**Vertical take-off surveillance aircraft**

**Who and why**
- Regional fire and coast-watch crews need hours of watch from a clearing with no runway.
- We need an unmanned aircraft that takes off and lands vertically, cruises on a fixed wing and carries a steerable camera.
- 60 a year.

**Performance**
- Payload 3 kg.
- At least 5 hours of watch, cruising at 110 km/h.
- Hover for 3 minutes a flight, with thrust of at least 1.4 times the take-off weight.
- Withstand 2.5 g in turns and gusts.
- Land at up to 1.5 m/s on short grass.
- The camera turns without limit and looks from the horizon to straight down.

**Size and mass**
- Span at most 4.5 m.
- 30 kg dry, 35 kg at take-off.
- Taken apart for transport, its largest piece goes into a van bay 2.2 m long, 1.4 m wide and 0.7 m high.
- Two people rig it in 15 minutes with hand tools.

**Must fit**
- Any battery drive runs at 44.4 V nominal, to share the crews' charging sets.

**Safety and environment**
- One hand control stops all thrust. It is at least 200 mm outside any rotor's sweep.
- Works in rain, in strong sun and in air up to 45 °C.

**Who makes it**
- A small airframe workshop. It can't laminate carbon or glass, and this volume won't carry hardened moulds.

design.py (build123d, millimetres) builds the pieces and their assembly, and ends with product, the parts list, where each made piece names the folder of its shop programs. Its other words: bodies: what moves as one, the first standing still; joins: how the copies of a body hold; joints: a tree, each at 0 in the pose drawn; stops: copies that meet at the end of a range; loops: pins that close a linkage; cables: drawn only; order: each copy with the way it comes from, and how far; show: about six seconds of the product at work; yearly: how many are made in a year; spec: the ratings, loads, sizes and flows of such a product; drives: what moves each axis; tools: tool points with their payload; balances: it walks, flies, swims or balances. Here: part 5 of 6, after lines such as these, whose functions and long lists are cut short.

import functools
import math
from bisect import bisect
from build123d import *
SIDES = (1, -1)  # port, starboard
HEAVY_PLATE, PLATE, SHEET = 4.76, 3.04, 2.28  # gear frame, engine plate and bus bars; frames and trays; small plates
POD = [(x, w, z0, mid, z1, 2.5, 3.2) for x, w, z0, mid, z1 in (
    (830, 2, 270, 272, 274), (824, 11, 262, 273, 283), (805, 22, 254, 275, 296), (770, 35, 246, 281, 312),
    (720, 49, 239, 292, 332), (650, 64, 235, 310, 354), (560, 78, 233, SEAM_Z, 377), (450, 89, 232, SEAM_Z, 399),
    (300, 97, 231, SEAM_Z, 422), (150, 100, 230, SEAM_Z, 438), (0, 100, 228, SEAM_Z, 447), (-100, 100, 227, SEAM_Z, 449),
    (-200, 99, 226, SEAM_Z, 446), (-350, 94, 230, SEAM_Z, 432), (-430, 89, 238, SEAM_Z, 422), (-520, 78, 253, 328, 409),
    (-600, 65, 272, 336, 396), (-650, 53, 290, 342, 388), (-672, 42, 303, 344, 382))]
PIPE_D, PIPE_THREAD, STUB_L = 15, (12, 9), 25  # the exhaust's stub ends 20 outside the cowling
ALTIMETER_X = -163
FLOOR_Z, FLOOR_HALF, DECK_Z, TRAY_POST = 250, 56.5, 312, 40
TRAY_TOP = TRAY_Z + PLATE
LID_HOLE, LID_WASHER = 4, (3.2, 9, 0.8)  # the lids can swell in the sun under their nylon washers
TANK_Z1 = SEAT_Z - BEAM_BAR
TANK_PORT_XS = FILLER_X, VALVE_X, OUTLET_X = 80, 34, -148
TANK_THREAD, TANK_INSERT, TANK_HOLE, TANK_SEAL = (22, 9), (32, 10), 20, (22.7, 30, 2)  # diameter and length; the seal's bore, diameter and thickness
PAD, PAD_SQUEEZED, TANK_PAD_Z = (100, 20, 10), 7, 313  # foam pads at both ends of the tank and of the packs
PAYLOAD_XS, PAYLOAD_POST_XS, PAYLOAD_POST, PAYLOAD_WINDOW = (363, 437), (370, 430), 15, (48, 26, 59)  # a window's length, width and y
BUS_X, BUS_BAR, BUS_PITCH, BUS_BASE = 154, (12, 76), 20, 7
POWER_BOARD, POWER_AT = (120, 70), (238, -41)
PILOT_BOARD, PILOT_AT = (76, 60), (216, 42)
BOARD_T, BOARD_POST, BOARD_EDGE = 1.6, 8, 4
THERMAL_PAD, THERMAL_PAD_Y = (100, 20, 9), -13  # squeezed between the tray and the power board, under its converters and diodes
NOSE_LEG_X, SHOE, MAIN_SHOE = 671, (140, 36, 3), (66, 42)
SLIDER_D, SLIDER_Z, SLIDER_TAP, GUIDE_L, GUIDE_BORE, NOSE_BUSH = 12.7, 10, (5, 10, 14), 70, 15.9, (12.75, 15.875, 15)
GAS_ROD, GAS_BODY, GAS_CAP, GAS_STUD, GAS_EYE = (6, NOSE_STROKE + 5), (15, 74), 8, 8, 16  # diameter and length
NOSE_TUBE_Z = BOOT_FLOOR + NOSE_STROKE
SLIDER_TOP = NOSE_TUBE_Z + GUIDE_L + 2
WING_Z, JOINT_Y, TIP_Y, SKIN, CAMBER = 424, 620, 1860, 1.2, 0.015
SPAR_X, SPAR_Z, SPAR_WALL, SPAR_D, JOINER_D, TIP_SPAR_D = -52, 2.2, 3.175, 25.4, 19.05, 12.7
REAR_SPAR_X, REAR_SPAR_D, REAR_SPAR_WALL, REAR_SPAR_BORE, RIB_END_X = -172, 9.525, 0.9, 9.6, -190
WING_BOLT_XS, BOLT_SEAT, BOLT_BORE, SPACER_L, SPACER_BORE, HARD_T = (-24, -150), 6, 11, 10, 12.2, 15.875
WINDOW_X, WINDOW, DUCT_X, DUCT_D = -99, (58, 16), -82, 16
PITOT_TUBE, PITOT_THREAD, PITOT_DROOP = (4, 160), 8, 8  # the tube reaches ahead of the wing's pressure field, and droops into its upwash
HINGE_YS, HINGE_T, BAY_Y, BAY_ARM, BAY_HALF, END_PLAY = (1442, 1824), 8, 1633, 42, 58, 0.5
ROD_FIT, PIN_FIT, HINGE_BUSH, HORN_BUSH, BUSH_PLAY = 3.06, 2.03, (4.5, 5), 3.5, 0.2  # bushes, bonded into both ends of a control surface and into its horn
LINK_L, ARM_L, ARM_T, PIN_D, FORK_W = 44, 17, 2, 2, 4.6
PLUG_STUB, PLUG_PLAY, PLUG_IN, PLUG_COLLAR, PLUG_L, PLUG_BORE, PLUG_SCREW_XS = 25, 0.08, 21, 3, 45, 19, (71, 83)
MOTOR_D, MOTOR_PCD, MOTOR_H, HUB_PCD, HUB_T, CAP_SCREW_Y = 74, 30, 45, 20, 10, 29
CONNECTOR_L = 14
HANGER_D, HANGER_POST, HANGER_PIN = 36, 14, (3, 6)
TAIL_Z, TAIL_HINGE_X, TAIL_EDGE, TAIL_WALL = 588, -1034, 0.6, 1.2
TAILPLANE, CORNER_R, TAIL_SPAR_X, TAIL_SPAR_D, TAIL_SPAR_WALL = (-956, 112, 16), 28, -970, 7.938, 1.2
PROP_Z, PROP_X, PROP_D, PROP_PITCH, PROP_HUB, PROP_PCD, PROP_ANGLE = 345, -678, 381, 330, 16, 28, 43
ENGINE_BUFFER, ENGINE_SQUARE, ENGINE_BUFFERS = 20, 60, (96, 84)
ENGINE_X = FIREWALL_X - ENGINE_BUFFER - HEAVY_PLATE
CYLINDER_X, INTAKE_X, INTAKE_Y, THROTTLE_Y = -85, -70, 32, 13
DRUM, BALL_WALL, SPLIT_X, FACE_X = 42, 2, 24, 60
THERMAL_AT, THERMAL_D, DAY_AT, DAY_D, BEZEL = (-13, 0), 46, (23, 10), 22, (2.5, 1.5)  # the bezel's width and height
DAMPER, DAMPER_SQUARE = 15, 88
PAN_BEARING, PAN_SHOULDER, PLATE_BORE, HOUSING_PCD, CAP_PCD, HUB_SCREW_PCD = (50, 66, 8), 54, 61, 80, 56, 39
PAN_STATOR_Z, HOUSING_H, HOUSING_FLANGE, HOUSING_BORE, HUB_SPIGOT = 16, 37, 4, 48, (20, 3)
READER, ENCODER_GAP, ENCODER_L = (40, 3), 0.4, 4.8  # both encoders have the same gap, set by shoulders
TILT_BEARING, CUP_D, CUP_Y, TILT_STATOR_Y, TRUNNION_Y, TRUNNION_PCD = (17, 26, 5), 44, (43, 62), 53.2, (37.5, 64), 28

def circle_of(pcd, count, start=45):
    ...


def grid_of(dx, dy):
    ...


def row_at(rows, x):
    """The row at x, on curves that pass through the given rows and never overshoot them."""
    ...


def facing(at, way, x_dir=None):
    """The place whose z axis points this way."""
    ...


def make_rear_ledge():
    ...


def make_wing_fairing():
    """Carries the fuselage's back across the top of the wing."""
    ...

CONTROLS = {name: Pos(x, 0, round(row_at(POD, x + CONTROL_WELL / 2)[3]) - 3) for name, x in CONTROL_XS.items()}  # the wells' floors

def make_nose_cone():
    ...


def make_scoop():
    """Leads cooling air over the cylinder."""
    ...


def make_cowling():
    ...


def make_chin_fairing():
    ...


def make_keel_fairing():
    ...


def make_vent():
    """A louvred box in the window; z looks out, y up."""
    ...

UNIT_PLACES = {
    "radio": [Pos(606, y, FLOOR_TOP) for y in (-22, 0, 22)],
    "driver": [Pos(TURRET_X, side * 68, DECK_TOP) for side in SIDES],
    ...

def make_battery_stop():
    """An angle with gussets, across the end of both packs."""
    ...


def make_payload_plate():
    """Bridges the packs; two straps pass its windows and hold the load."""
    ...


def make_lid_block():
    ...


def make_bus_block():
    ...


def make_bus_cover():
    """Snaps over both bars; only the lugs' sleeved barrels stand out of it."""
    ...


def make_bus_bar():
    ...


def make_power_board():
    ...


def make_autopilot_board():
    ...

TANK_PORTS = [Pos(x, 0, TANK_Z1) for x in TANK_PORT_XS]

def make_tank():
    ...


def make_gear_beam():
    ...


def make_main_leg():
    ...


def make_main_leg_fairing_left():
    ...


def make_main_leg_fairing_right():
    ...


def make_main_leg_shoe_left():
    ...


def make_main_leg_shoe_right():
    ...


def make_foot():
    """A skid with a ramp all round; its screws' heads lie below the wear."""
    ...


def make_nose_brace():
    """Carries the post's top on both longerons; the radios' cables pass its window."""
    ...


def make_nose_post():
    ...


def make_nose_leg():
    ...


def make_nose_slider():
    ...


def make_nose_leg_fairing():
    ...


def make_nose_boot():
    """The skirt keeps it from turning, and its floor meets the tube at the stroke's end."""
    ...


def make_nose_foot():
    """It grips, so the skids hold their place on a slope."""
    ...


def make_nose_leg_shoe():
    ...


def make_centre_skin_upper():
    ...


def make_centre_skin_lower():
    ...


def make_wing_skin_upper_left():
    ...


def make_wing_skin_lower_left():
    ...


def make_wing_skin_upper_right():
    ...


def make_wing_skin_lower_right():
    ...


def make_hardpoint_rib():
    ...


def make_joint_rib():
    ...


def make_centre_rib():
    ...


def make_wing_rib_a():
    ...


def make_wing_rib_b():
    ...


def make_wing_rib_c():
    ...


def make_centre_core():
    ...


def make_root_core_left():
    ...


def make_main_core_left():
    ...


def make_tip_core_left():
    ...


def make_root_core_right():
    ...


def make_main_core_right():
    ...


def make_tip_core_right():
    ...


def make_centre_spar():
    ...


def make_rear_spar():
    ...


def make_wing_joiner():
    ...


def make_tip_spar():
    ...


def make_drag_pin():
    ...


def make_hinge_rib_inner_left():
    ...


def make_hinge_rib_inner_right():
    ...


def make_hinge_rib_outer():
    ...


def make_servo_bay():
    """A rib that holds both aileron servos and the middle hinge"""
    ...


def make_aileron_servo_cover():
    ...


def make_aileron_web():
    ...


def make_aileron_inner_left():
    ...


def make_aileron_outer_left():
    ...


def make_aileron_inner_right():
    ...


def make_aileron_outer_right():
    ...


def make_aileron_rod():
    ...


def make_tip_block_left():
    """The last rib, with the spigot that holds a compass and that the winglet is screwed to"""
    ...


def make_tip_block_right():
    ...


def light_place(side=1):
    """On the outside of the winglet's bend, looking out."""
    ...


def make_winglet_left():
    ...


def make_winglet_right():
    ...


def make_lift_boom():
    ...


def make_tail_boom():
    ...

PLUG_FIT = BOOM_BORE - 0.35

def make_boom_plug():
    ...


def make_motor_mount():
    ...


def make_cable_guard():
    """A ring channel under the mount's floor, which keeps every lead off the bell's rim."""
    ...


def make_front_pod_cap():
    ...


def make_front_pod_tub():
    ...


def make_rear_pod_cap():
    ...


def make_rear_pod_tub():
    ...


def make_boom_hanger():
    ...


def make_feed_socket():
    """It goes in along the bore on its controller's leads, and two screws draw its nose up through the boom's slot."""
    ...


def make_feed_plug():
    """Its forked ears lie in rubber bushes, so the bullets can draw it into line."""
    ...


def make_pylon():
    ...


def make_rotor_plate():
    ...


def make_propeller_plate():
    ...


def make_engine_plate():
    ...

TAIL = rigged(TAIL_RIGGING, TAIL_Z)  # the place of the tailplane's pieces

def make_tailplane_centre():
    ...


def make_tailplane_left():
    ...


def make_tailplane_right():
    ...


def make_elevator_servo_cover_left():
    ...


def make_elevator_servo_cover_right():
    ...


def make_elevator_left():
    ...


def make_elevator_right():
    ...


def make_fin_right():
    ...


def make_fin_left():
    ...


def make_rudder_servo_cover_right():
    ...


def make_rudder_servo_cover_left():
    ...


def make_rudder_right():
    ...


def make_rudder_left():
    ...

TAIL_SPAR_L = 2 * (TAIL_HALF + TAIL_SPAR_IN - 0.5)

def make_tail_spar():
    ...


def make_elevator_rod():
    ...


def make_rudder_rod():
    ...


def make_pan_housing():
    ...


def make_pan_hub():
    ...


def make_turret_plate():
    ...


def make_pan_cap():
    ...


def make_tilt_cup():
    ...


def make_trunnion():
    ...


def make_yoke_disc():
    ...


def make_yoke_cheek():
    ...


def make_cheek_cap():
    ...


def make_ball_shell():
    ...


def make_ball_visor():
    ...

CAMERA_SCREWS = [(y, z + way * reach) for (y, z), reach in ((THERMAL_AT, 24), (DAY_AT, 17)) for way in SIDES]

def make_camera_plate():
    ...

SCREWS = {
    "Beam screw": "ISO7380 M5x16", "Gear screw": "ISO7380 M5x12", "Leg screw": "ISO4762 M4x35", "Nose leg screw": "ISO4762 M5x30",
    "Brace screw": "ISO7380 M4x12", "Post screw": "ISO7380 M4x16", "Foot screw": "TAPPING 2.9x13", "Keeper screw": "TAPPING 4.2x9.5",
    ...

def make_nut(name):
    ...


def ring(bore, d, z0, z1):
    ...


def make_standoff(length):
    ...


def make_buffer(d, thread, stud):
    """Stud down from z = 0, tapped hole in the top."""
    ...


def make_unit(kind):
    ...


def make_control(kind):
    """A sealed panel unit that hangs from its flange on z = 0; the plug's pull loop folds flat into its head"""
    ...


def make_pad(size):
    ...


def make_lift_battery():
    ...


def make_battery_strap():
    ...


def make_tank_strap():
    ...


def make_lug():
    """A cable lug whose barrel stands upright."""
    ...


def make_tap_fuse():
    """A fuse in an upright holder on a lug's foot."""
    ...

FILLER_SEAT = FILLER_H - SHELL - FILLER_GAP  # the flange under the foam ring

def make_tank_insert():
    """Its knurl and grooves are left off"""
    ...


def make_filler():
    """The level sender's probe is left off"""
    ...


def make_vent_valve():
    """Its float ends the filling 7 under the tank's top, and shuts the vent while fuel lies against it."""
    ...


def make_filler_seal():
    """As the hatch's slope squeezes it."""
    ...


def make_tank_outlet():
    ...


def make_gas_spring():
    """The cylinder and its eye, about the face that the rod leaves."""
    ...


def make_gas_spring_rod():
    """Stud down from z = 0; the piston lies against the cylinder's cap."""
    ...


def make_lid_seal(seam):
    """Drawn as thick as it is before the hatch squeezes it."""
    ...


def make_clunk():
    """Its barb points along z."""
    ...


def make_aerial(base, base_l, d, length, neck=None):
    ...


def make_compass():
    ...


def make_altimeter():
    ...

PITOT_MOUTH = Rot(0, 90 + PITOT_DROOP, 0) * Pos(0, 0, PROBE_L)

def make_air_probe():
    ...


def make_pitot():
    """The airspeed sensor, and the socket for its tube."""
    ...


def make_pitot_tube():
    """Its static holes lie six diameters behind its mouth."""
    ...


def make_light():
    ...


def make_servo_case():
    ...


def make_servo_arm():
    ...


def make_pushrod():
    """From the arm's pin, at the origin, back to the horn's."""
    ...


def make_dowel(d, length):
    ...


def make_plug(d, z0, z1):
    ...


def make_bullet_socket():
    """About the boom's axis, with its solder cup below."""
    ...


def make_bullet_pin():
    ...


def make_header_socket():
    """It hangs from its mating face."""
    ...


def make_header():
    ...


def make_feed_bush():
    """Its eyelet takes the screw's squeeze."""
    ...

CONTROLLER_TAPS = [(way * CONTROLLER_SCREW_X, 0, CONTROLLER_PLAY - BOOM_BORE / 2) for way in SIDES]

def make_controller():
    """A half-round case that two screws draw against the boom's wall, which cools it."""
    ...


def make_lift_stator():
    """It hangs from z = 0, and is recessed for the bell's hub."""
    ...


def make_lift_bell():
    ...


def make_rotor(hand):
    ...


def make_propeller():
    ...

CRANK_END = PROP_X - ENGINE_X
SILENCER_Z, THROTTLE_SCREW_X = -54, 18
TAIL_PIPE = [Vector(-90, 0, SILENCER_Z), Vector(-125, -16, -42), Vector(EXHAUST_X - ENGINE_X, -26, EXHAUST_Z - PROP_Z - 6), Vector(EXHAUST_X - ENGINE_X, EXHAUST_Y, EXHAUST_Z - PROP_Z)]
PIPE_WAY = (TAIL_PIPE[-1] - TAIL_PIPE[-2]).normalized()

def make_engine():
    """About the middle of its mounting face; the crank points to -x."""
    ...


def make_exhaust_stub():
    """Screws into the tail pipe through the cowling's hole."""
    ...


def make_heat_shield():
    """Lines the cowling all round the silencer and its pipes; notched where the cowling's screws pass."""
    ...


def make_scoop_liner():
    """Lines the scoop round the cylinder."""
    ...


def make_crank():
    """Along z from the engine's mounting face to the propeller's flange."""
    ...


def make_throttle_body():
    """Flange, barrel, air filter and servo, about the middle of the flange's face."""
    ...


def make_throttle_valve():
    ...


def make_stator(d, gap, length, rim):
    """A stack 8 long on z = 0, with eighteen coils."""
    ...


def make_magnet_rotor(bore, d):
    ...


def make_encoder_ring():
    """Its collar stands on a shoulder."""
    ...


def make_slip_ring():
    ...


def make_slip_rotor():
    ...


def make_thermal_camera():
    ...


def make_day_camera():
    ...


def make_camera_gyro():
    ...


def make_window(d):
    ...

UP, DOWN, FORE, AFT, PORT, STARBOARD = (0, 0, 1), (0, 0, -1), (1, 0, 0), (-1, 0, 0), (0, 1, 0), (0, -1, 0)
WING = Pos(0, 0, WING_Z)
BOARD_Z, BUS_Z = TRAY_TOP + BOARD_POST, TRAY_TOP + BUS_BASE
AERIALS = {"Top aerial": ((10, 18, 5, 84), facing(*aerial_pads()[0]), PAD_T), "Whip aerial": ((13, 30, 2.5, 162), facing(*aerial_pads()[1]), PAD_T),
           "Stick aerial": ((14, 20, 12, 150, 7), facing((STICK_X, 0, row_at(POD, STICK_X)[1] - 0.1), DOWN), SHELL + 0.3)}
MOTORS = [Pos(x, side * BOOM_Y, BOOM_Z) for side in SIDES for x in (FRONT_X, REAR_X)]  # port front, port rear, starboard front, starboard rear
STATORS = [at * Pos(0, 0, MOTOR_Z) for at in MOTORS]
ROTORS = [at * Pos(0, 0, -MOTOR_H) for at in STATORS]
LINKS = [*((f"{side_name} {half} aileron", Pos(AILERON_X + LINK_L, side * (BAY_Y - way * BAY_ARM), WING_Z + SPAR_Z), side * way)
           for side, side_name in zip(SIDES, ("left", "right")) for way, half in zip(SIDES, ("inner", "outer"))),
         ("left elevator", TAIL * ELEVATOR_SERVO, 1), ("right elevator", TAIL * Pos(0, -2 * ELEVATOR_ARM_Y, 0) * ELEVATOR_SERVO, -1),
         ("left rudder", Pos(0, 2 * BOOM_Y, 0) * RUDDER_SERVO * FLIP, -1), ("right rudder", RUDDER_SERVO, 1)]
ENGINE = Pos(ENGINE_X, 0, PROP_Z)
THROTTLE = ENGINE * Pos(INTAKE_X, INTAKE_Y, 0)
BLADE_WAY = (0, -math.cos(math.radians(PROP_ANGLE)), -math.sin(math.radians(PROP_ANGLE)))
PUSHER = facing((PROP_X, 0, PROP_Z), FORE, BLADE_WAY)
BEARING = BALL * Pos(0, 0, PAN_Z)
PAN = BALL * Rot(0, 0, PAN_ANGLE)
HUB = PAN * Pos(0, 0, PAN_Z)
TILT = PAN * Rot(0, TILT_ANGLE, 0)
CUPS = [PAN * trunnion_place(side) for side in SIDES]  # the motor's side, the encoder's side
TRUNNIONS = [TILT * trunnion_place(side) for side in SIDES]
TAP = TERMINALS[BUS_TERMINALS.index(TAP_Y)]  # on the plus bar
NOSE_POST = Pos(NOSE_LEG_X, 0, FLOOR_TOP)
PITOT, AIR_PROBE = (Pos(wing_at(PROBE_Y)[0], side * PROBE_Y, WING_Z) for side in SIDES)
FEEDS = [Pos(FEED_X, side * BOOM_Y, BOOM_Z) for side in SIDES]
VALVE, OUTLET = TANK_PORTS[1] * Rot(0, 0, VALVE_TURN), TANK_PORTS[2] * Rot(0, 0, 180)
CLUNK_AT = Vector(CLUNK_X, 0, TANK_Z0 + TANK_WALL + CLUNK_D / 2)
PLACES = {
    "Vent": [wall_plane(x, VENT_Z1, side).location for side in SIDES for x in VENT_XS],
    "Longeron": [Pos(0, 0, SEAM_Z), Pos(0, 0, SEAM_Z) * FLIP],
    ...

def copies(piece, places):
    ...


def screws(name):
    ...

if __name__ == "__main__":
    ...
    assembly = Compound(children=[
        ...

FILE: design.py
        Pos() * make_rear_ledge(),  # Rear ledge-1
        Pos() * make_lid_seal("Nose"),  # Nose seal-1
        Pos() * make_lid_seal("Front"),  # Front seal-1
        Pos() * make_lid_seal("Rear"),  # Rear seal-1
        Pos() * make_lid_seal("Duct"),  # Duct seal-1
        *copies(make_lid_block(), "Lid block"),  # Lid block
        *copies(ring(*LID_WASHER[:2], 0, LID_WASHER[2]), "Lid washer"),  # Lid washer
        *screws("Lid screw"),  # Lid screw
        Pos() * make_nose_cone(),  # Nose cone-1
        Pos() * make_cowling(),  # Cowling-1
        Pos() * make_scoop(),  # Scoop-1
        Pos() * make_heat_shield(),  # Heat shield-1
        Pos() * make_scoop_liner(),  # Scoop liner-1
        *screws("Cone screw"),  # Cone screw
        *screws("Cowling screw"),  # Cowling screw
        Pos() * make_wing_fairing(),  # Wing fairing-1
        Pos() * make_chin_fairing(),  # Chin fairing-1
        Pos() * make_keel_fairing(),  # Keel fairing-1
        *copies(make_vent(), "Vent"),  # Vent
        Pos() * make_gear_beam(),  # Gear beam-1
        *screws("Gear screw"),  # Gear screw
        *copies(make_main_leg(), "Main leg"),  # Main leg
        *screws("Leg screw"),  # Leg screw
        Pos() * make_main_leg_fairing_left(),  # Main leg fairing left-1
        Pos() * make_main_leg_fairing_right(),  # Main leg fairing right-1
        Pos() * make_main_leg_shoe_left(),  # Main leg shoe left-1
        Pos() * make_main_leg_shoe_right(),  # Main leg shoe right-1
        Pos() * make_nose_brace(),  # Nose brace-1
        *screws("Brace screw"),  # Brace screw
        NOSE_POST * make_nose_post(),  # Nose post-1
        *screws("Post screw"),  # Post screw
        Pos(NOSE_LEG_X, 0, NOSE_TUBE_Z) * make_nose_leg(),  # Nose leg-1
        *copies(ring(*NOSE_BUSH[:2], 0, NOSE_BUSH[2]), "Nose bush"),  # Nose bush
        Pos(NOSE_LEG_X, 0, SLIDER_TOP + GAS_ROD[1]) * make_gas_spring(),  # Gas spring-1
        Pos(NOSE_LEG_X, 0, SLIDER_TOP) * make_gas_spring_rod(),  # Gas spring rod-1
        Pos(NOSE_LEG_X, 0, SLIDER_Z) * make_nose_slider(),  # Nose slider-1
        Pos() * make_nose_boot(),  # Nose boot-1
        *screws("Nose leg screw"),  # Nose leg screw
        Pos() * make_nose_leg_shoe(),  # Nose leg shoe-1
        Pos() * make_nose_leg_fairing(),  # Nose leg fairing-1
        *copies(make_foot(), "Foot"),  # Foot
        *screws("Foot screw"),  # Foot screw
        Pos() * make_nose_foot(),  # Nose foot-1
        Pos() * make_tank(),  # Tank-1
        *copies(make_tank_insert(), "Tank insert"),  # Tank insert
        *copies(ring(*TANK_SEAL[:2], 0, TANK_SEAL[2]), "Tank seal"),  # Tank seal
        TANK_PORTS[0] * make_filler(),  # Filler-1
        Pos(FILLER_X, 0, TANK_Z1 + FILLER_SEAT) * make_filler_seal(),  # Filler seal-1
        VALVE * make_vent_valve(),  # Vent valve-1
        OUTLET * make_tank_outlet(),  # Tank outlet-1
        facing(CLUNK_AT, AFT) * make_clunk(),  # Clunk-1
        *copies(make_tank_strap(), "Tank strap"),  # Tank strap
        *copies(make_lift_battery(), "Lift battery"),  # Lift battery
        *copies(make_battery_strap(), "Battery strap"),  # Battery strap
        *copies(make_battery_stop(), "Battery stop"),  # Battery stop
        *screws("Stop screw"),  # Stop screw
        *copies(make_standoff(PAYLOAD_POST), "Payload post"),  # Payload post
        Pos() * make_payload_plate(),  # Payload plate-1
        *screws("Payload screw"),  # Payload screw
        *copies(make_pad(PAD), "Foam pad"),  # Foam pad
        *copies(make_unit("radio"), "Radio"),  # Radio
        *copies(make_unit("driver"), "Turret driver"),  # Turret driver
        UNIT_PLACES["receiver"][0] * make_unit("receiver"),  # Satellite receiver-1
        UNIT_PLACES["engine unit"][0] * make_unit("engine unit"),  # Engine unit-1
        UNIT_PLACES["pump"][0] * make_unit("pump"),  # Fuel pump-1
        UNIT_PLACES["backup"][0] * make_unit("backup"),  # Backup battery-1
        UNIT_PLACES["contactor"][0] * make_unit("contactor"),  # Lift contactor-1
        UNIT_PLACES["stabiliser"][0] * make_unit("stabiliser"),  # Turret controller-1
        CONTROLS["plug"] * make_control("plug"),  # Arming plug-1
        CONTROLS["switch"] * make_control("switch"),  # Ignition switch-1
        *screws("Switch screw"),  # Switch screw
        *screws("Unit screw"),  # Unit screw
        *copies(make_standoff(TRAY_POST), "Tray post"),  # Tray post
        *screws("Tray screw"),  # Tray screw
        *copies(make_standoff(BOARD_POST), "Board post"),  # Board post
        *copies(make_buffer(BOARD_POST, 3, 6), "Board damper"),  # Board damper
        Pos(*POWER_AT, TRAY_TOP) * Pos(0, THERMAL_PAD_Y) * make_pad(THERMAL_PAD),  # Thermal pad-1
        Pos(*POWER_AT, BOARD_Z) * make_power_board(),  # Power board-1
        Pos(*PILOT_AT, BOARD_Z) * make_autopilot_board(),  # Autopilot board-1
        *screws("Board screw"),  # Board screw
        *screws("Autopilot screw"),  # Autopilot screw
        Pos(BUS_X, 0, TRAY_TOP) * make_bus_block(),  # Bus block-1
        *copies(make_bus_bar(), "Bus bar"),  # Bus bar
        *screws("Bus screw"),  # Bus screw
        *copies(make_lug(), "Cable lug"),  # Cable lug
        TAP * make_tap_fuse(),  # Tap fuse-1
        *screws("Terminal screw"),  # Terminal screw
        Pos(BUS_X, 0, TRAY_TOP) * make_bus_cover(),  # Bus cover-1
        AERIALS["Top aerial"][1] * make_aerial(*AERIALS["Top aerial"][0]),  # Top aerial-1
        AERIALS["Whip aerial"][1] * make_aerial(*AERIALS["Whip aerial"][0]),  # Whip aerial-1
        AERIALS["Stick aerial"][1] * make_aerial(*AERIALS["Stick aerial"][0]),  # Stick aerial-1
        *copies(make_nut("ISO4035 M6"), "Aerial nut"),  # Aerial nut
        Pos(ALTIMETER_X, 0, row_at(POD, ALTIMETER_X - 23)[1] - 0.1) * make_altimeter(),  # Altimeter-1
        WING * make_centre_skin_upper(),  # Centre skin upper-1
        WING * make_centre_skin_lower(),  # Centre skin lower-1
        facing((SPAR_X, -JOINT_Y, WING_Z + SPAR_Z), PORT) * make_centre_spar(),  # Centre spar-1
        facing((REAR_SPAR_X, -JOINT_Y, WING_Z + SPAR_Z), PORT) * make_rear_spar(),  # Rear spar-1
        *copies(make_hardpoint_rib(), "Hardpoint rib"),  # Hardpoint rib
        *copies(make_centre_rib(), "Centre rib"),  # Centre rib
        *copies(make_joint_rib(), "Joint rib"),  # Joint rib
        *copies(make_centre_core(), "Centre core"),  # Centre core
        *copies(ring(6.4, 12, 0, SPACER_L), "Wing spacer"),  # Wing spacer
        *screws("Wing bolt"),  # Wing bolt
        *screws("Lock screw"),  # Lock screw
        *copies(make_plug(DUCT_D - 0.1, -HARD_T, 0), "Wing socket"),  # Wing socket
        *copies(make_plug(DUCT_D - 0.1, 0.1, CONNECTOR_L), "Wing socket"),  # Wing plug
        WING * make_wing_skin_upper_left(),  # Wing skin upper left-1
        WING * make_wing_skin_lower_left(),  # Wing skin lower left-1
        WING * make_wing_skin_upper_right(),  # Wing skin upper right-1
        WING * make_wing_skin_lower_right(),  # Wing skin lower right-1
        *copies(make_wing_rib_a(), "Wing rib A"),  # Wing rib A
        *copies(make_wing_rib_b(), "Wing rib B"),  # Wing rib B
        *copies(make_wing_rib_c(), "Wing rib C"),  # Wing rib C
        WING * make_root_core_left(),  # Root core left-1
        WING * make_main_core_left(),  # Main core left-1
        WING * make_tip_core_left(),  # Tip core left-1

        WING * make_root_core_right(),  # Root core right-1
        WING * make_main_core_right(),  # Main core right-1
        WING * make_tip_core_right(),  # Tip core right-1
        *copies(make_wing_joiner(), "Wing joiner"),  # Wing joiner
        *copies(make_tip_spar(), "Tip spar"),  # Tip spar
        *copies(make_drag_pin(), "Drag pin"),  # Drag pin
        Pos(0, HINGE_YS[0], WING_Z) * make_hinge_rib_inner_left(),  # Hinge rib inner left-1
        Pos(0, -HINGE_YS[0], WING_Z) * make_hinge_rib_inner_right(),  # Hinge rib inner right-1
        *copies(make_hinge_rib_outer(), "Hinge rib outer"),  # Hinge rib outer
        *copies(make_servo_bay(), "Servo bay"),  # Servo bay
        *copies(make_aileron_servo_cover(), "Servo bay"),  # Aileron servo cover
        *copies(make_aileron_web(), "Aileron web"),  # Aileron web
        *copies(make_aileron_rod(), "Aileron rod"),  # Aileron rod
        WING * make_aileron_inner_left(),  # Aileron inner left-1
        WING * make_aileron_outer_left(),  # Aileron outer left-1
        WING * make_aileron_inner_right(),  # Aileron inner right-1
        WING * make_aileron_outer_right(),  # Aileron outer right-1
        WING * make_tip_block_left(),  # Tip block left-1
        WING * make_tip_block_right(),  # Tip block right-1
        *copies(make_compass(), "Compass"),  # Compass
        WING * make_winglet_left(),  # Winglet left-1
        WING * make_winglet_right(),  # Winglet right-1
        *screws("Winglet screw"),  # Winglet screw
        WING * light_place(1).location * make_light(),  # Tip light left-1
        WING * light_place(-1).location * make_light(),  # Tip light right-1
        PITOT * make_pitot(),  # Pitot-1
        PITOT * PITOT_MOUTH * make_pitot_tube(),  # Pitot tube-1
        AIR_PROBE * make_air_probe(),  # Air probe-1
        *copies(make_servo_case(), "Servo case"),  # Servo case
        *copies(make_servo_arm(), "Servo arm"),  # Servo arm
        *copies(make_pushrod(), "Pushrod"),  # Pushrod
        *copies(make_dowel(PIN_D, 5), "Clevis pin"),  # Clevis pin
        *copies(ring(ROD_FIT, HINGE_BUSH[0], 0, HINGE_BUSH[1]), "Hinge bush"),  # Hinge bush
        *copies(ring(PIN_FIT, HORN_BUSH, 0, ARM_T), "Horn bush"),  # Horn bush
        *screws("Cover screw"),  # Cover screw
        *copies(make_lift_boom(), "Lift boom"),  # Lift boom
        *copies(make_tail_boom(), "Tail boom"),  # Tail boom
        *copies(make_boom_plug(), "Boom plug"),  # Boom plug
        *screws("Boom screw"),  # Boom screw
        *screws("Neck screw"),  # Neck screw
        *copies(make_boom_hanger(), "Boom hanger"),  # Boom hanger
        *copies(make_dowel(*HANGER_PIN), "Hanger pin"),  # Hanger pin
        *copies(make_pylon(), "Pylon"),  # Pylon
        *copies(make_controller(), "Lift controller"),  # Lift controller
        *screws("Controller screw"),  # Controller screw
        *copies(make_feed_socket(), "Feed socket"),  # Feed socket
        *screws("Socket screw"),  # Socket screw
        *copies(make_bullet_socket(), "Bullet socket"),  # Bullet socket
        *copies(make_header_socket(), "Header socket"),  # Header socket
        *copies(make_feed_plug(), FEEDS),  # Feed plug
        *copies(make_bullet_pin(), "Bullet socket"),  # Bullet pin
        *copies(make_header(), "Header"),  # Header
        *copies(make_feed_bush(), "Feed bush"),  # Feed bush
        *screws("Plug screw"),  # Plug screw
        *copies(make_plug(PLUG_BORE - 0.1, -CONNECTOR_L, 0), "Tail socket"),  # Tail socket
        *copies(make_plug(PLUG_FIT, 0.1, CONNECTOR_L), "Tail socket"),  # Tail plug
        *copies(make_motor_mount(), MOTORS),  # Motor mount
        *copies(make_cable_guard(), MOTORS),  # Cable guard
        *copies(make_lift_stator(), STATORS),  # Lift stator
        *copies(make_lift_bell(), STATORS),  # Lift bell
        *screws("Motor screw"),  # Motor screw
        *copies(make_front_pod_cap(), MOTORS[::2]),  # Front pod cap
        *copies(make_front_pod_tub(), MOTORS[::2]),  # Front pod tub
        *copies(make_rear_pod_cap(), MOTORS[1::2]),  # Rear pod cap
        *copies(make_rear_pod_tub(), MOTORS[1::2]),  # Rear pod tub
        *screws("Pod screw"),  # Pod screw
        *copies(make_rotor(-1), ROTORS[::3]),  # Clockwise rotor
        *copies(make_rotor(1), ROTORS[1:3]),  # Counterclockwise rotor
        *copies(make_rotor_plate(), "Rotor plate"),  # Rotor plate
        *screws("Rotor screw"),  # Rotor screw
        Pos() * make_fin_left(),  # Fin left-1
        Pos() * make_fin_right(),  # Fin right-1
        TAIL * make_tailplane_centre(),  # Tailplane centre-1
        TAIL * make_tailplane_left(),  # Tailplane left-1
        TAIL * make_tailplane_right(),  # Tailplane right-1
        TAIL * facing((TAIL_SPAR_X, -TAIL_SPAR_L / 2, TAIL_Z), PORT) * make_tail_spar(),  # Tail spar-1
        TAIL * make_elevator_left(),  # Elevator left-1
        TAIL * make_elevator_right(),  # Elevator right-1
        Pos() * make_rudder_left(),  # Rudder left-1
        Pos() * make_rudder_right(),  # Rudder right-1
        *copies(make_elevator_rod(), "Elevator rod"),  # Elevator rod
        *copies(make_rudder_rod(), "Rudder rod"),  # Rudder rod
        *screws("Keeper screw"),  # Keeper screw
        TAIL * make_elevator_servo_cover_left(),  # Elevator servo cover left-1
        TAIL * make_elevator_servo_cover_right(),  # Elevator servo cover right-1
        Pos() * make_rudder_servo_cover_left(),  # Rudder servo cover left-1
        Pos() * make_rudder_servo_cover_right(),  # Rudder servo cover right-1
        *copies(make_buffer(ENGINE_BUFFER, 6, 18), "Engine mount"),  # Engine mount
        *copies(make_nut("ISO7040 M6"), "Mount nut"),  # Mount nut
        facing((ENGINE_X, 0, PROP_Z), FORE, PORT) * make_engine_plate(),  # Engine plate-1
        *screws("Mount screw"),  # Mount screw
        ENGINE * make_engine(),  # Engine-1
        ENGINE * facing(TAIL_PIPE[-1], PIPE_WAY) * make_exhaust_stub(),  # Exhaust stub-1
        facing(ENGINE.position, AFT, BLADE_WAY) * make_crank(),  # Crank-1
        *screws("Engine screw"),  # Engine screw
        THROTTLE * make_throttle_body(),  # Throttle body-1
        THROTTLE * Pos(0, THROTTLE_Y, 0) * make_throttle_valve(),  # Throttle valve-1
        *screws("Throttle screw"),  # Throttle screw
        PUSHER * make_propeller(),  # Pusher propeller-1
        PUSHER * Pos(0, 0, -PROP_HUB - PLATE) * make_propeller_plate(),  # Propeller plate-1
        *screws("Propeller screw"),  # Propeller screw
        *copies(make_buffer(DAMPER, 4, 10), "Turret damper"),  # Turret damper
        *copies(make_nut("ISO10511 M4"), "Damper nut"),  # Damper nut
        *screws("Damper screw"),  # Damper screw
        BEARING * make_turret_plate(),  # Turret plate-1
        BEARING * make_pan_housing(),  # Pan housing-1
        *screws("Housing screw"),  # Housing screw
        BEARING * ring(60.4, PAN_BEARING[1], 0, PAN_BEARING[2]),  # Pan bearing outer-1
        HUB * ring(PAN_BEARING[0], 55.6, 0, PAN_BEARING[2]),  # Pan bearing inner-1
        BEARING * Pos(0, 0, PAN_STATOR_Z) * make_stator(50, 35, 16, 1.6),  # Pan stator-1
        HUB * Pos(0, 0, PAN_STATOR_Z) * make_magnet_rotor(26, 33.8),  # Pan rotor-1
        BEARING * Pos(0, 0, HOUSING_H) * make_pan_cap(),  # Pan cap-1
        *screws("Pan cap screw"),  # Pan cap screw
        BEARING * Pos(0, 0, HOUSING_H) * make_slip_ring(),  # Slip ring-1
        HUB * Pos(0, 0, HOUSING_H) * make_slip_rotor(),  # Slip ring rotor-1
        *copies(make_encoder_ring(), "Encoder ring"),  # Encoder ring
        *copies(ring(18, READER[0], 0, READER[1]), "Encoder reader"),  # Encoder reader
        HUB * make_pan_hub(),  # Pan hub-1
        *screws("Hub screw"),  # Hub screw
        PAN * make_yoke_disc(),  # Yoke disc-1
        *copies(make_yoke_cheek(), "Yoke cheek"),  # Yoke cheek
        *screws("Cheek screw"),  # Cheek screw
        *copies(make_cheek_cap(), CUPS),  # Cheek cap
        *copies(make_tilt_cup(), CUPS),  # Tilt cup
        *copies(ring(20.4, TILT_BEARING[1], 0, TILT_BEARING[2]), "Tilt bearing"),  # Tilt bearing outer
        *copies(ring(TILT_BEARING[0], 19.9, 0, TILT_BEARING[2]), "Tilt bearing"),  # Tilt bearing inner
        CUPS[0] * Pos(0, 0, TILT_STATOR_Y) * make_stator(40, 25.5, 15.2, 1.5),  # Tilt stator-1
        TRUNNIONS[0] * Pos(0, 0, TILT_STATOR_Y) * make_magnet_rotor(17, 24.7),  # Tilt rotor-1
        *copies(make_trunnion(), TRUNNIONS),  # Trunnion
        *screws("Trunnion screw"),  # Trunnion screw
        TILT * make_ball_shell(),  # Ball shell-1
        TILT * make_ball_visor(),  # Ball visor-1
        *screws("Visor screw"),  # Visor screw
        TILT * make_camera_plate(),  # Camera plate-1
        TILT * make_thermal_camera(),  # Thermal camera-1
        TILT * make_day_camera(),  # Day camera-1
        TILT * make_camera_gyro(),  # Camera gyro-1
        *screws("Camera screw"),  # Camera screw
        TILT * facing((FACE_X, *THERMAL_AT), FORE) * make_window(THERMAL_D),  # Thermal window-1
        TILT * facing((FACE_X, *DAY_AT), FORE) * make_window(DAY_D),  # Day window-1
    ])


# ---------------------------------------------------------------- the product

GREY, BLACK, BARE, NYLON = "light grey paint", "black paint", "plain aluminium", "#d8d8d4 plastic"
ALU, HARD_ALU = "aluminium 6061-T6", "aluminium 7075-T6"
MADE = {
    ("PC", GREY): ["Belly shell", "Hatch", "Back shell", "Rear hatch", "Centre skin upper", "Centre skin lower", "Wing skin upper left", "Wing skin lower left",
                   "Wing skin upper right", "Wing skin lower right"],
    ("PA12", GREY): ["Nose cone", "Cowling", "Scoop", "Duct floor", "Wing fairing", "Chin fairing", "Keel fairing", "Main leg fairing left", "Main leg fairing right",
                     "Nose leg fairing", "Nose boot", "Aileron servo cover", "Aileron inner left", "Aileron outer left", "Aileron inner right", "Aileron outer right",
                     "Winglet left", "Winglet right", "Pylon", "Front pod cap", "Front pod tub", "Rear pod cap", "Rear pod tub", "Fin left", "Fin right",
                     "Tailplane centre", "Tailplane left", "Tailplane right", "Elevator left", "Elevator right", "Rudder left", "Rudder right",
                     "Elevator servo cover left", "Elevator servo cover right", "Rudder servo cover left", "Rudder servo cover right",
                     "Yoke disc", "Yoke cheek", "Cheek cap", "Ball shell", "Ball visor"],
    ("PA12", BLACK): ["Vent", "Nose leg shoe", "Main leg shoe left", "Main leg shoe right", "Hinge rib inner left", "Hinge rib inner right", "Hinge rib outer"],
    ("PA12", NYLON): ["Bus block", "Bus cover", "Battery stop", "Cable guard", "Servo bay", "Tip block left", "Tip block right",
                      "Nose ledge", "Front ledge", "Rear ledge", "Feed socket", "Feed plug"],
    (ALU, BARE): ["Tank frame", "Nose frame", "Bay frame", "Gear frame", "Firewall", "Longeron", "Battery floor", "Turret deck", "Avionics tray", "Rear tray",
                  "Wing beam", "Lid block", "Gear beam", "Nose brace", "Nose post", "Hardpoint rib", "Joint rib", "Rear spar", "Tail spar", "Boom plug", "Motor mount",
                  "Rotor plate", "Propeller plate", "Engine plate", "Turret plate", "Pan housing", "Pan cap", "Pan hub", "Tilt cup", "Trunnion", "Camera plate",
                  "Payload plate"],
    (HARD_ALU, BARE): ["Main leg", "Nose leg", "Nose slider", "Centre spar", "Wing joiner", "Tip spar", "Drag pin"],
    (ALU, GREY): ["Lift boom", "Tail boom", "Boom hanger"],
    ("plywood", "plywood"): ["Centre rib", "Wing rib A", "Wing rib B", "Wing rib C", "Aileron web"],
    ("foam", "#e9e4c8 plastic"): ["Centre core", *(f"{bay} core {hand}" for hand in ("left", "right") for bay in ("Root", "Main", "Tip"))],  # rigid PVC, 45 kg/m3
    ("stainless steel 304", "stainless steel"): ["Aileron rod", "Elevator rod", "Rudder rod"],
    ("rubber", "light grey rubber"): ["Nose foot"], ("acetal (POM)", NYLON): ["Foot"], ("HDPE", "#e6e4dc plastic"): ["Tank"], ("copper", "tin"): ["Bus bar"],
    ("FR4", "green"): ["Power board", "Autopilot board"]}


def bought(name, material, finish, grams, *threads, **more):
    return {"bought": name, "material": material, "finish": finish, "grams": grams, **({"threads": sum(threads, [])} if threads else {}), **more}


def threads(d, starts, way, depth, male=False):
    return [{"male": male, "d": d, "pitch": {3: 0.5, 4: 0.7, 5: 0.8, 6: 1, 12: 1, 22: 1.5}[d], "from": list(at), "to": list(Vector(at) + Vector(way) * depth)} for at in starts]


def stud_and_hole(d, stud, high, depth):
    return threads(d, [(0, 0, 0)], DOWN, stud, True) + threads(d, [(0, 0, high)], DOWN, depth)


LIFT_MOTOR = "brushless outrunner motor 74 x 45, stator 66 x 28, 210 KV, 50 V, 110 A peak, with resin-sealed windings and potted angle sensor"
SERVO = "thin brushless CAN servo 30 x 32 x 10, 8 V, 1.25 N m"
PETROL_ENGINE = "two-stroke petrol motor for aircraft, 30 cc, 2.1 kW, injected, with lagged header, silencer and 150 W generator"
THROTTLE_UNIT, SLIP_RING = "throttle body 16 mm with air filter and 8 V servo, 0.5 N m", "capsule slip ring 12.5 mm, 18 ways, 2 A, for video"
PAN_MOTOR, TILT_MOTOR = "frameless gimbal motor 50 x 8, bore 26, 12 V winding, 0.25 N m", "frameless gimbal motor 40 x 8, bore 17, 12 V winding, 0.1 N m"
PAN_RACE, ENCODER = "thin section bearing 50 x 66 x 8, four-point, sealed both sides, 5 kN", "absolute magnetic ring encoder, bore 17, 5 V"
GAS_SPRING = "gas spring 6/15, stroke 55, 300 N, damped as it extends, with M5 stud and eye"
FITTING_THREAD = threads(TANK_THREAD[0], [(0, 0, TANK_SEAL[2])], DOWN, TANK_THREAD[1] + TANK_SEAL[2], True)
DARK = "black plastic"
BOUGHT = {
    **{name: {"bought": size} for name, size in SCREWS.items()},
    "Mount nut": {"bought": "ISO7040 M6"}, "Damper nut": {"bought": "ISO10511 M4"}, "Aerial nut": {"bought": "ISO4035 M6"},
    "Hinge bush": bought("plain bearing bush 3 x 4.5 x 5", "brass", "brass", 0.4), "Horn bush": bought("plain bearing bush 2 x 3.5 x 2", "brass", "brass", 0.1),
    "Clevis pin": {"bought": "ISO2338 2x5"}, "Hanger pin": {"bought": "ISO2338 3x6"},
    "Tilt bearing outer": {"bought": "BEARING 6803"}, "Tilt bearing inner": {"bought": "BEARING 6803"},
    "Wing spacer": bought("aluminium round spacer M6 x 10, plain, outside 12", "aluminium", BARE, 2.2),
    "Tray post": bought("male-female hexagon standoff M3 x 40 + 6, 5.5 across flats, brass", "brass", "brass", 8.9, stud_and_hole(3, 6, TRAY_POST, 6)),
    "Board post": bought("male-female hexagon standoff M3 x 8 + 6, 5.5 across flats, brass", "brass", "brass", 1.8, stud_and_hole(3, 6, BOARD_POST, 6)),
    "Payload post": bought("male-female hexagon standoff M3 x 15 + 6, 5.5 across flats, brass", "brass", "brass", 3.3, stud_and_hole(3, 6, PAYLOAD_POST, 6)),
    "Engine mount": bought("rubber buffer mount 20 x 20 M6, stud 18 mm and tapped hole", "rubber on steel", "black", 20, stud_and_hole(6, 18, ENGINE_BUFFER, 6)),
    "Turret damper": bought("rubber buffer mount 15 x 15 M4, stud 10 mm and tapped hole", "rubber on steel", "black", 7.6, stud_and_hole(4, 10, DAMPER, 4)),
    "Board damper": bought("silicone gel mount 8 x 8 M3, 0.5 N/mm, stud 6 mm and tapped hole", "silicone on brass", "black", 1.2, stud_and_hole(3, 6, BOARD_POST, 3)),
    "Lid washer": bought("nylon retaining washer M3, 9 x 0.8, captive on its screw", "PA6", NYLON, 0.05),
    **{f"{seam} seal": bought(f"EPDM foam tape 8 x 2, self-adhesive, cut to {length} mm", "foam", "black rubber", grams)
       for seam, length, grams in (("Nose", 215, 0.4), ("Front", 355, 0.7), ("Rear", 345, 0.7), ("Duct", 310, 0.6))},
    "Gas spring": bought(GAS_SPRING, "steel", BLACK, 38),
    "Gas spring rod": bought(GAS_SPRING, "steel", "chrome", 18, threads(SLIDER_TAP[0], [(0, 0, 0)], DOWN, GAS_STUD, True)),
    "Nose bush": bought("plain bearing bush 1/2 x 5/8 inch, 15 long, PTFE-lined", "phosphor bronze", "brass", 9),
    "Tank insert": bought("knurled insert for rotomoulding, M22 x 1.5, 32 x 10", "aluminium", BARE, 11, threads(TANK_THREAD[0], [(0, 0, 0)], DOWN, TANK_INSERT[1])),
    "Tank seal": bought("bonded seal M22, 22.7 x 30 x 2, steel ring with FKM lip", "stainless steel", "stainless steel", 3),
    "Filler": bought("screw-in dry-break fuel filler M22 x 1.5 on a 50 mm neck, with FKM seals, flush cap and level sender", "aluminium", BARE, 55, FITTING_THREAD),
    "Vent valve": bought("fill-limit and roll-over float vent valve M22 x 1.5 for petrol, two-way, with swivel barb for 2.5 mm hose", "aluminium", BARE, 28, FITTING_THREAD),
    "Filler seal": bought("NBR foam ring 24 x 38 x 8, self-adhesive", "foam", "black rubber", 0.8),
    "Tank outlet": bought("swivel elbow M22 x 1.5 for petrol, with a barb on each side, for 3.5 mm hose", "aluminium", BARE, 22, FITTING_THREAD),
    "Clunk": bought("felt clunk 18 mm, weighted, for 3.5 mm hose", "brass and felt", "brass", 20),
    "Foam pad": bought("NBR foam pad 100 x 20 x 10, self-adhesive", "foam", "black rubber", 2.4),
    "Thermal pad": bought("thermal pad 100 x 20 x 9, 3 W/m K, very soft, insulating, self-adhesive", "silicone rubber", "light grey rubber", 50),
    **{f"{frame_} trim": bought(f"rubber edge trim, U section, cut to {length} mm", "rubber NBR", "black rubber", grams)
       for frame_, length, grams in (("Nose", 360, 2), ("Bay", 300, 1.7), ("Tank", 225, 1.3), ("Gear", 150, 1.1))},
    "Large bush": bought("rubber cable grommet, bore 12, for a 15 hole", "rubber NBR", "black rubber", 0.5),
    "Small bush": bought("rubber cable grommet, bore 4, for a 6 hole", "rubber NBR", "black rubber", 0.1),
    "Short bush": bought("rubber cable grommet, bore 4, for a 6 hole in thin sheet", "rubber NBR", "black rubber", 0.1),
    "Tank strap": bought("hook-and-loop strap 20 x 750", "fabric", "black fabric", 12),
    "Battery strap": bought("hook-and-loop strap 20 x 500", "fabric", "black fabric", 8),
    "Lift battery": bought("lithium polymer pack 6S 22.2 V 14 Ah 25 C, 50 C briefly, with plugs, protection board and thermistor", "lithium polymer", "#30384a plastic", 1940),
    "Radio": bought("data link radio 12 V 8 W", "aluminium", "dark grey paint", 110),
    "Turret driver": bought("three-phase servo driver 12 to 48 V, 10 A, CAN", "aluminium", "dark grey paint", 30),
    "Turret controller": bought("gimbal stabilising controller with its own 12 V 3 A converter, 20 to 60 V in, CAN and serial", "aluminium", "dark grey paint", 28),
    "Camera gyro": bought("three-axis gyro and accelerometer 18 x 18 for a gimbal, 5 to 12 V, CAN", "aluminium", "black anodised aluminium", 6),
    "Satellite receiver": bought("satellite receiver with patch aerial, 5 V, serial", "ABS", DARK, 35),
    "Compass": bought("three-axis compass, potted, 5 to 12 V, CAN with 120 ohm terminator, and a through way for a light", "ABS", DARK, 7),
    "Engine unit": bought("engine control unit with ignition and generator regulator, 50 V 150 W, serial", "aluminium", "dark grey paint", 210),
    "Fuel pump": bought("petrol pump 12 V 3 bar with filter and regulator", "aluminium", BARE, 140),
    "Backup battery": bought("lithium polymer pack 8S 29.6 V 1.5 Ah 10 C in a case, with protection board, enable input and thermistor", "lithium polymer", "#30384a plastic", 240),
    "Lift contactor": bought("solid-state contactor 60 V 200 A, 400 A peak, normally open, with precharge and slow 250 A fuse", "aluminium", "dark grey paint", 85),
    "Arming plug": bought("pull-out stop plug and sealed socket, two poles, 60 V 2 A, with pull loop", "PA6", "#c0281e plastic", 9),
    "Ignition switch": bought("sealed rotary switch, three poles, four positions, 60 V 0.5 A", "PA6", DARK, 10),
    "Cable lug": bought("right-angle tube cable lug M4 for up to 16 mm2, sleeved", "copper, tinned", "tin", 3.5),
    "Tap fuse": bought("bolt-down fuse holder M4 with a 15 A 125 V DC fuse, 10 kA", "PA6 and copper", DARK, 5),
    "Top aerial": bought("stub aerial 900 MHz, 84 long, M6 bulkhead", "brass", GREY, 12, threads(6, [(0, 0, 0)], DOWN, 12, True)),
    "Whip aerial": bought("whip aerial 430 MHz, 162 long, M6 bulkhead", "brass", "dark grey paint", 22, threads(6, [(0, 0, 0)], DOWN, 12, True)),
    "Stick aerial": bought("dipole aerial 2.4 GHz, 150 long, M6 bulkhead", "ABS", "#50555c plastic", 26, threads(6, [(0, 0, 0)], DOWN, 12, True)),
    "Altimeter": bought("flat radar altimeter 60 GHz, 5 V, serial", "ABS", DARK, 8),
    "Pitot": bought("airspeed sensor with M4 socket for a pitot-static tube, 5 to 12 V, CAN", "aluminium", BLACK, 5,
                    threads(PITOT_TUBE[0], [PITOT_MOUTH.position], -PITOT_MOUTH.position.normalized(), PITOT_THREAD + 1)),
    "Air probe": bought("outside air temperature probe, 5 to 12 V, CAN", "aluminium", BLACK, 5),
    "Pitot tube": bought("screw-in pitot-static tube 4 x 160, M4", "carbon fibre", GREY, 3, threads(PITOT_TUBE[0], [(0, 0, 0)], DOWN, PITOT_THREAD, True)),
    "Tip light left": bought("LED position light 8 V 1 W, green", "PC", "#2fae5a plastic", 4),
    "Tip light right": bought("LED position light 8 V 1 W, magenta", "PC", "#d0308c plastic", 4),
    "Wing socket": bought("blind-mate socket 16 mm, 6 ways, 10 A, keyed", "PA6", DARK, 6),
    "Wing plug": bought("blind-mate plug 16 mm, 6 ways, 10 A, keyed", "PA6", DARK, 6),
    "Bullet socket": bought("gold-plated bullet contact 5.5 mm, female, 110 A, with solder cup for 8 mm2", "brass", "brass", 2.2),
    "Bullet pin": bought("gold-plated bullet contact 5.5 mm, male, 110 A, with solder cup for 8 mm2", "brass", "brass", 3.5),
    "Header socket": bought("header socket 2 x 3, pitch 2.54, 3 A a way", "PA6", DARK, 0.5), "Header": bought("pin header 2 x 3, pitch 2.54, 3 A a way", "PA6", DARK, 0.3),
    "Feed bush": bought("rubber mounting grommet 9 x 6 with brass eyelet, bore 3, 40 Shore A", "rubber NBR", "black rubber", 0.5),
    "Tail socket": bought("blind-mate socket 19 mm, 4 ways, 5 A, keyed", "PA6", DARK, 5),
    "Tail plug": bought("blind-mate plug 19 mm, 4 ways, 5 A, keyed, on a 28 mm collar", "PA6", DARK, 7),
    "Heat shield": bought("self-adhesive heat shield mat 1 mm, aluminium foil on glass cloth", "glass fabric", BARE, 60),
    "Scoop liner": bought("self-adhesive heat shield mat 1 mm, aluminium foil on glass cloth, 120 x 150", "glass fabric", BARE, 12),
    "Exhaust stub": bought("screw-in exhaust outlet M12 x 1, 25 long", "stainless steel", "blackened steel", 15, threads(PIPE_THREAD[0], [(0, 0, 0)], DOWN, PIPE_THREAD[1], True)),
    "Servo case": bought(SERVO, "aluminium", "black anodised aluminium", 26), "Servo arm": bought(SERVO, "aluminium", "black anodised aluminium", 2),
    "Pushrod": bought("M3 pushrod with two clevises, 44 between eyes", "steel", "blackened steel", 3),
    "Lift controller": bought("brushless speed controller for tube booms, 60 V, 80 A, 120 A peak, PWM, with supply leads, motor plugs and a through way for servos",
                              "aluminium", "black anodised aluminium", 62, threads(3, CONTROLLER_TAPS, UP, 6)),
    "Lift stator": bought(LIFT_MOTOR, "laminated steel and copper", "copper", 500, threads(4, [(x, y, 0) for x, y in circle_of(MOTOR_PCD, 4)], DOWN, 7)),
    "Lift bell": bought(LIFT_MOTOR, "aluminium and steel", "black anodised aluminium", 240, threads(3, [(x, y, -MOTOR_H) for x, y in circle_of(HUB_PCD, 4)], UP, 10)),
    "Clockwise rotor": bought("carbon rotor 22 x 7.2 inch, clockwise", "carbon fibre", "#202124 plastic", 62),
    "Counterclockwise rotor": bought("carbon rotor 22 x 7.2 inch, counterclockwise", "carbon fibre", "#202124 plastic", 62),
    "Pusher propeller": bought("carbon pusher propeller 15 x 13 inch", "carbon fibre", "#202124 plastic", 60),
    "Engine": bought(PETROL_ENGINE, "aluminium", "cast aluminium", 2100, threads(5, [(0, y, z) for y, z in grid_of(ENGINE_SQUARE, ENGINE_SQUARE)], AFT, 13),
                     threads(4, [(INTAKE_X + way * THROTTLE_SCREW_X, INTAKE_Y, 0) for way in SIDES], STARBOARD, 9), threads(PIPE_THREAD[0], [TAIL_PIPE[-1]], -PIPE_WAY, 12)),
    "Crank": bought(PETROL_ENGINE, "steel", "steel", 450, threads(4, [(x, y, -CRANK_END) for x, y in circle_of(PROP_PCD, 4)], DOWN, 8)),
    "Throttle body": bought(THROTTLE_UNIT, "aluminium", "black anodised aluminium", 85), "Throttle valve": bought(THROTTLE_UNIT, "brass", "brass", 4),
    "Pan bearing outer": bought(PAN_RACE, "bearing steel", "ground steel", 37), "Pan bearing inner": bought(PAN_RACE, "bearing steel", "ground steel", 25),
    "Pan stator": bought(PAN_MOTOR, "laminated silicon steel", "copper", 84), "Pan rotor": bought(PAN_MOTOR, "steel ring with neodymium magnets", "nickel", 32),
    "Tilt stator": bought(TILT_MOTOR, "laminated silicon steel", "copper", 60), "Tilt rotor": bought(TILT_MOTOR, "steel ring with neodymium magnets", "nickel", 22),
    "Slip ring": bought(SLIP_RING, "PA6", DARK, 9), "Slip ring rotor": bought(SLIP_RING, "PA6", DARK, 3),
    "Encoder ring": bought("magnet ring 17 x 30 on its hub for an " + ENCODER, "steel", "blackened steel", 10),
    "Encoder reader": bought("reading head 40 mm for an " + ENCODER, "FR4", "green", 5),
    "Thermal camera": bought("thermal camera 640 x 480 with 35 mm lens, 12 V 3 W", "aluminium", "black anodised aluminium", 240,
                             threads(3, [(SPLIT_X, y, z) for y, z in CAMERA_SCREWS[:2]], AFT, 6)),
    "Day camera": bought("HD camera block with 10 x zoom, 12 V 4 W", "aluminium", "black anodised aluminium", 120,
                         threads(3, [(SPLIT_X, y, z) for y, z in CAMERA_SCREWS[2:]], AFT, 6)),
    "Thermal window": bought("germanium window 46 x 2", "germanium", "#15171c plastic", 18),
    "Day window": bought("coated glass window 22 x 2", "glass", "#15171c plastic", 2)}


def named(name, *numbers):
    """The copies of a piece with these numbers, or all of them."""
    return [f"{name}-{k}" for k in numbers or range(1, len(PLACES.get(name, "1")) + 1)]


def one(*names):
    return [f"{name}-1" for name in names]


def batch(name, k, size):
    """The kth set of so many copies, counted from 1."""
    return named(name, *range(size * (k - 1) + 1, size * k + 1))


def join(how, these, those):
    return [[a, b, how] for a in these for b in those]


def pairs(how, these, those):
    return [[a, b, how] for a, b in zip(these, those)]


def put(these, way=None, travel=30):
    return {"put": these, **({"from": list(way), "travel": travel} if way else {})}


def group(name, steps, way, travel):
    return [{"group": name, "steps": steps}, put([f"@{name}"], way, travel)]


def axis_of(at, way=UP):
    return tuple(round(c, 6) for c in (at * Pos(way)).position - at.position)


def hinge(name, on, moves, at, way=UP, travel=None):
    return {"name": name, "type": "hinge", "on": on, "moves": moves, "at": list(at.position), "axis": list(axis_of(at, way)), **({"range": travel} if travel else {})}


HANDS = [(1, 1, "left"), (2, -1, "right")]  # copy number, side, name
ROTOR_NAMES = ["left front rotor", "left rear rotor", "right front rotor", "right rear rotor"]
BLADES = ["Clockwise rotor-1", "Counterclockwise rotor-1", "Counterclockwise rotor-2", "Clockwise rotor-2"]
SURFACES = one("Aileron inner left", "Aileron outer left", "Aileron inner right", "Aileron outer right", "Elevator left", "Elevator right", "Rudder left", "Rudder right")
FRAMES = one("Nose frame", "Bay frame", "Tank frame", "Gear frame", "Firewall")
LEDGE_COPIES, PROBES = one("Nose ledge", "Front ledge", "Rear ledge"), one("Pitot", "Air probe")
CENTRE_RIBS = named("Hardpoint rib") + named("Centre rib") + named("Joint rib")
UNIT_COPIES = named("Radio") + named("Turret driver") + one("Satellite receiver", "Engine unit", "Fuel pump", "Backup battery", "Lift contactor",
                                                             "Turret controller", "Bus block")


def unit_steps(units, way=UP):
    return [put(units, way), put([screw for unit in units for screw in batch("Unit screw", UNIT_COPIES.index(unit) + 1, 2)], way, 10)]


def bushes(k):
    return batch("Hinge bush", k, 2) + [f"Horn bush-{k}"]


BODIES = {
    "airframe": one("Tank frame"),
    **{name: [f"Lift bell-{k}", BLADES[k - 1], f"Rotor plate-{k}", *batch("Rotor screw", k, 4)] for k, name in enumerate(ROTOR_NAMES, 1)},
    "pusher": one("Crank", "Pusher propeller", "Propeller plate") + named("Propeller screw"),
    "throttle": one("Throttle valve"),
    "nose strut": one("Nose slider", "Gas spring rod", "Nose boot", "Nose foot"),
    **{body: parts for k, (name, _, _) in enumerate(LINKS, 1)
       for body, parts in ((f"{name} servo", [f"Servo arm-{k}"]), (f"{name} pushrod", [f"Pushrod-{k}", *batch("Clevis pin", k, 2)]),
                           (name, [SURFACES[k - 1], *bushes(k)]))},
    "yoke": one("Pan hub", "Pan bearing inner", "Pan rotor", "Slip ring rotor", "Encoder ring", "Yoke disc", "Tilt stator") + ["Encoder reader-2"]
    + named("Hub screw") + named("Yoke cheek") + named("Cheek screw") + [f"{name}-{k}" for name in ("Cheek cap", "Tilt cup", "Tilt bearing outer") for k in (1, 2)],
    "ball": one("Ball shell", "Ball visor", "Camera plate", "Thermal camera", "Day camera", "Camera gyro", "Thermal window", "Day window", "Tilt rotor") + ["Encoder ring-2"]
    + named("Trunnion", 1, 2) + named("Tilt bearing inner", 1, 2) + named("Trunnion screw") + named("Visor screw") + named("Camera screw")}


def panel_ribs(k):
    return [f"Wing rib {letter}-{k}" for letter in "ABC"]


def panel_cores(hand):
    return one(*(f"{bay} core {hand}" for bay in ("Root", "Main", "Tip")))

# Glue is structural epoxy, except: retaining compound on the turret's motors, encoders and tilt bearings and the nose leg's bushes; peelable silicone on
# the turret's caps and windows, round the servos and the compasses; the own adhesive of mats, pads and seals; and in each seat of a hinge rod one drop,
# which only fills its play and breaks when the rod is drawn. Ties are hook-and-loop straps
# Each screw and stud that goes into metal gets medium thread locker, but the lid screws, which have a nylon patch: the liquid would crack the lids.
# The paint is fuel-proof two-pack polyurethane.
def side_joins(k, hand):
    skins, tip, cores = one(f"Wing skin upper {hand}", f"Wing skin lower {hand}"), f"Tip block {hand}-1", panel_cores(hand)
    outer = [f"Hinge rib inner {hand}-1", f"Servo bay-{k}", f"Hinge rib outer-{k}"]
    boom, plugs, mounts = [f"Lift boom-{k}"], batch("Boom plug", k, 3), batch("Motor mount", k, 2)
    return [*join("glue", skins, panel_ribs(k) + cores + outer + [tip, f"Aileron web-{k}"]), [*skins, "glue"],
            *join("glue", [f"Wing joiner-{k}"], panel_ribs(k) + cores[:2] + [f"Tip spar-{k}"]), *join("glue", [f"Tip spar-{k}"], cores[2:] + outer + [tip]),
            *join("glue", [f"Drag pin-{k}"], panel_ribs(k)[:2]), *join("glue", [f"Aileron rod-{k}"], outer + [tip]), [f"Compass-{k}", tip, "glue"],
            *pairs("glue", named("Servo case", 2 * k - 1, 2 * k, 4 + k, 6 + k), [outer[1], outer[1], *one(f"Tailplane {hand}", f"Fin {hand}")]),
            [f"Wing socket-{k}", f"Joint rib-{k}", "glue"], [f"Wing plug-{k}", f"Wing rib A-{k}", "glue"], [*one(f"Tip light {hand}", f"Winglet {hand}"), "glue"],
            *join("glue", boom, batch("Boom hanger", k, 2)), *pairs("press", batch("Hanger pin", k, 2), batch("Boom hanger", k, 2)),
            *join("glue", [f"Feed plug-{k}"], batch("Bullet pin", k, 4) + batch("Header", k, 2)), *join("press", [f"Feed plug-{k}"], batch("Feed bush", k, 2)),
            *(bond for m in (2 * k - 1, 2 * k) for bond in join("glue", [f"Feed socket-{m}"], batch("Bullet socket", m, 2) + [f"Header socket-{m}"])),
            *join("glue", [f"Hardpoint rib-{2 * k}"], batch("Wing spacer", k + 2, 2)),
            [f"Tail socket-{k}", plugs[2], "glue"], [f"Tail plug-{k}", f"Tail boom-{k}", "glue"],
            *pairs("glue", plugs, mounts + mounts[1:]), *pairs("glue", batch("Cable guard", k, 2), mounts),
            *pairs("glue", [f"Front pod tub-{k}", f"Rear pod tub-{k}"], mounts),
            *join("glue", one(f"Fin {hand}"), [f"Tail boom-{k}", f"Rudder rod-{k}", f"Elevator rod-{k}", f"Tailplane {hand}-1", "Tail spar-1"]),
            *join("glue", one(f"Tailplane {hand}"), [f"Elevator rod-{k}", "Tailplane centre-1", "Tail spar-1"]),
            [f"Main leg fairing {hand}-1", f"Main leg-{k}", "glue"], [*one(f"Main leg shoe {hand}", "Belly shell"), "glue"],
            *join("glue", [f"Longeron-{k}"], named("Lid block")[k - 1::2]),
            *join("glue", [f"Yoke cheek-{k}"], [f"Tilt cup-{k}", f"Cheek cap-{k}"]),
            [f"Tilt bearing outer-{k}", f"Tilt cup-{k}", "glue"], [f"Tilt bearing inner-{k}", f"Trunnion-{k}", "press"]]
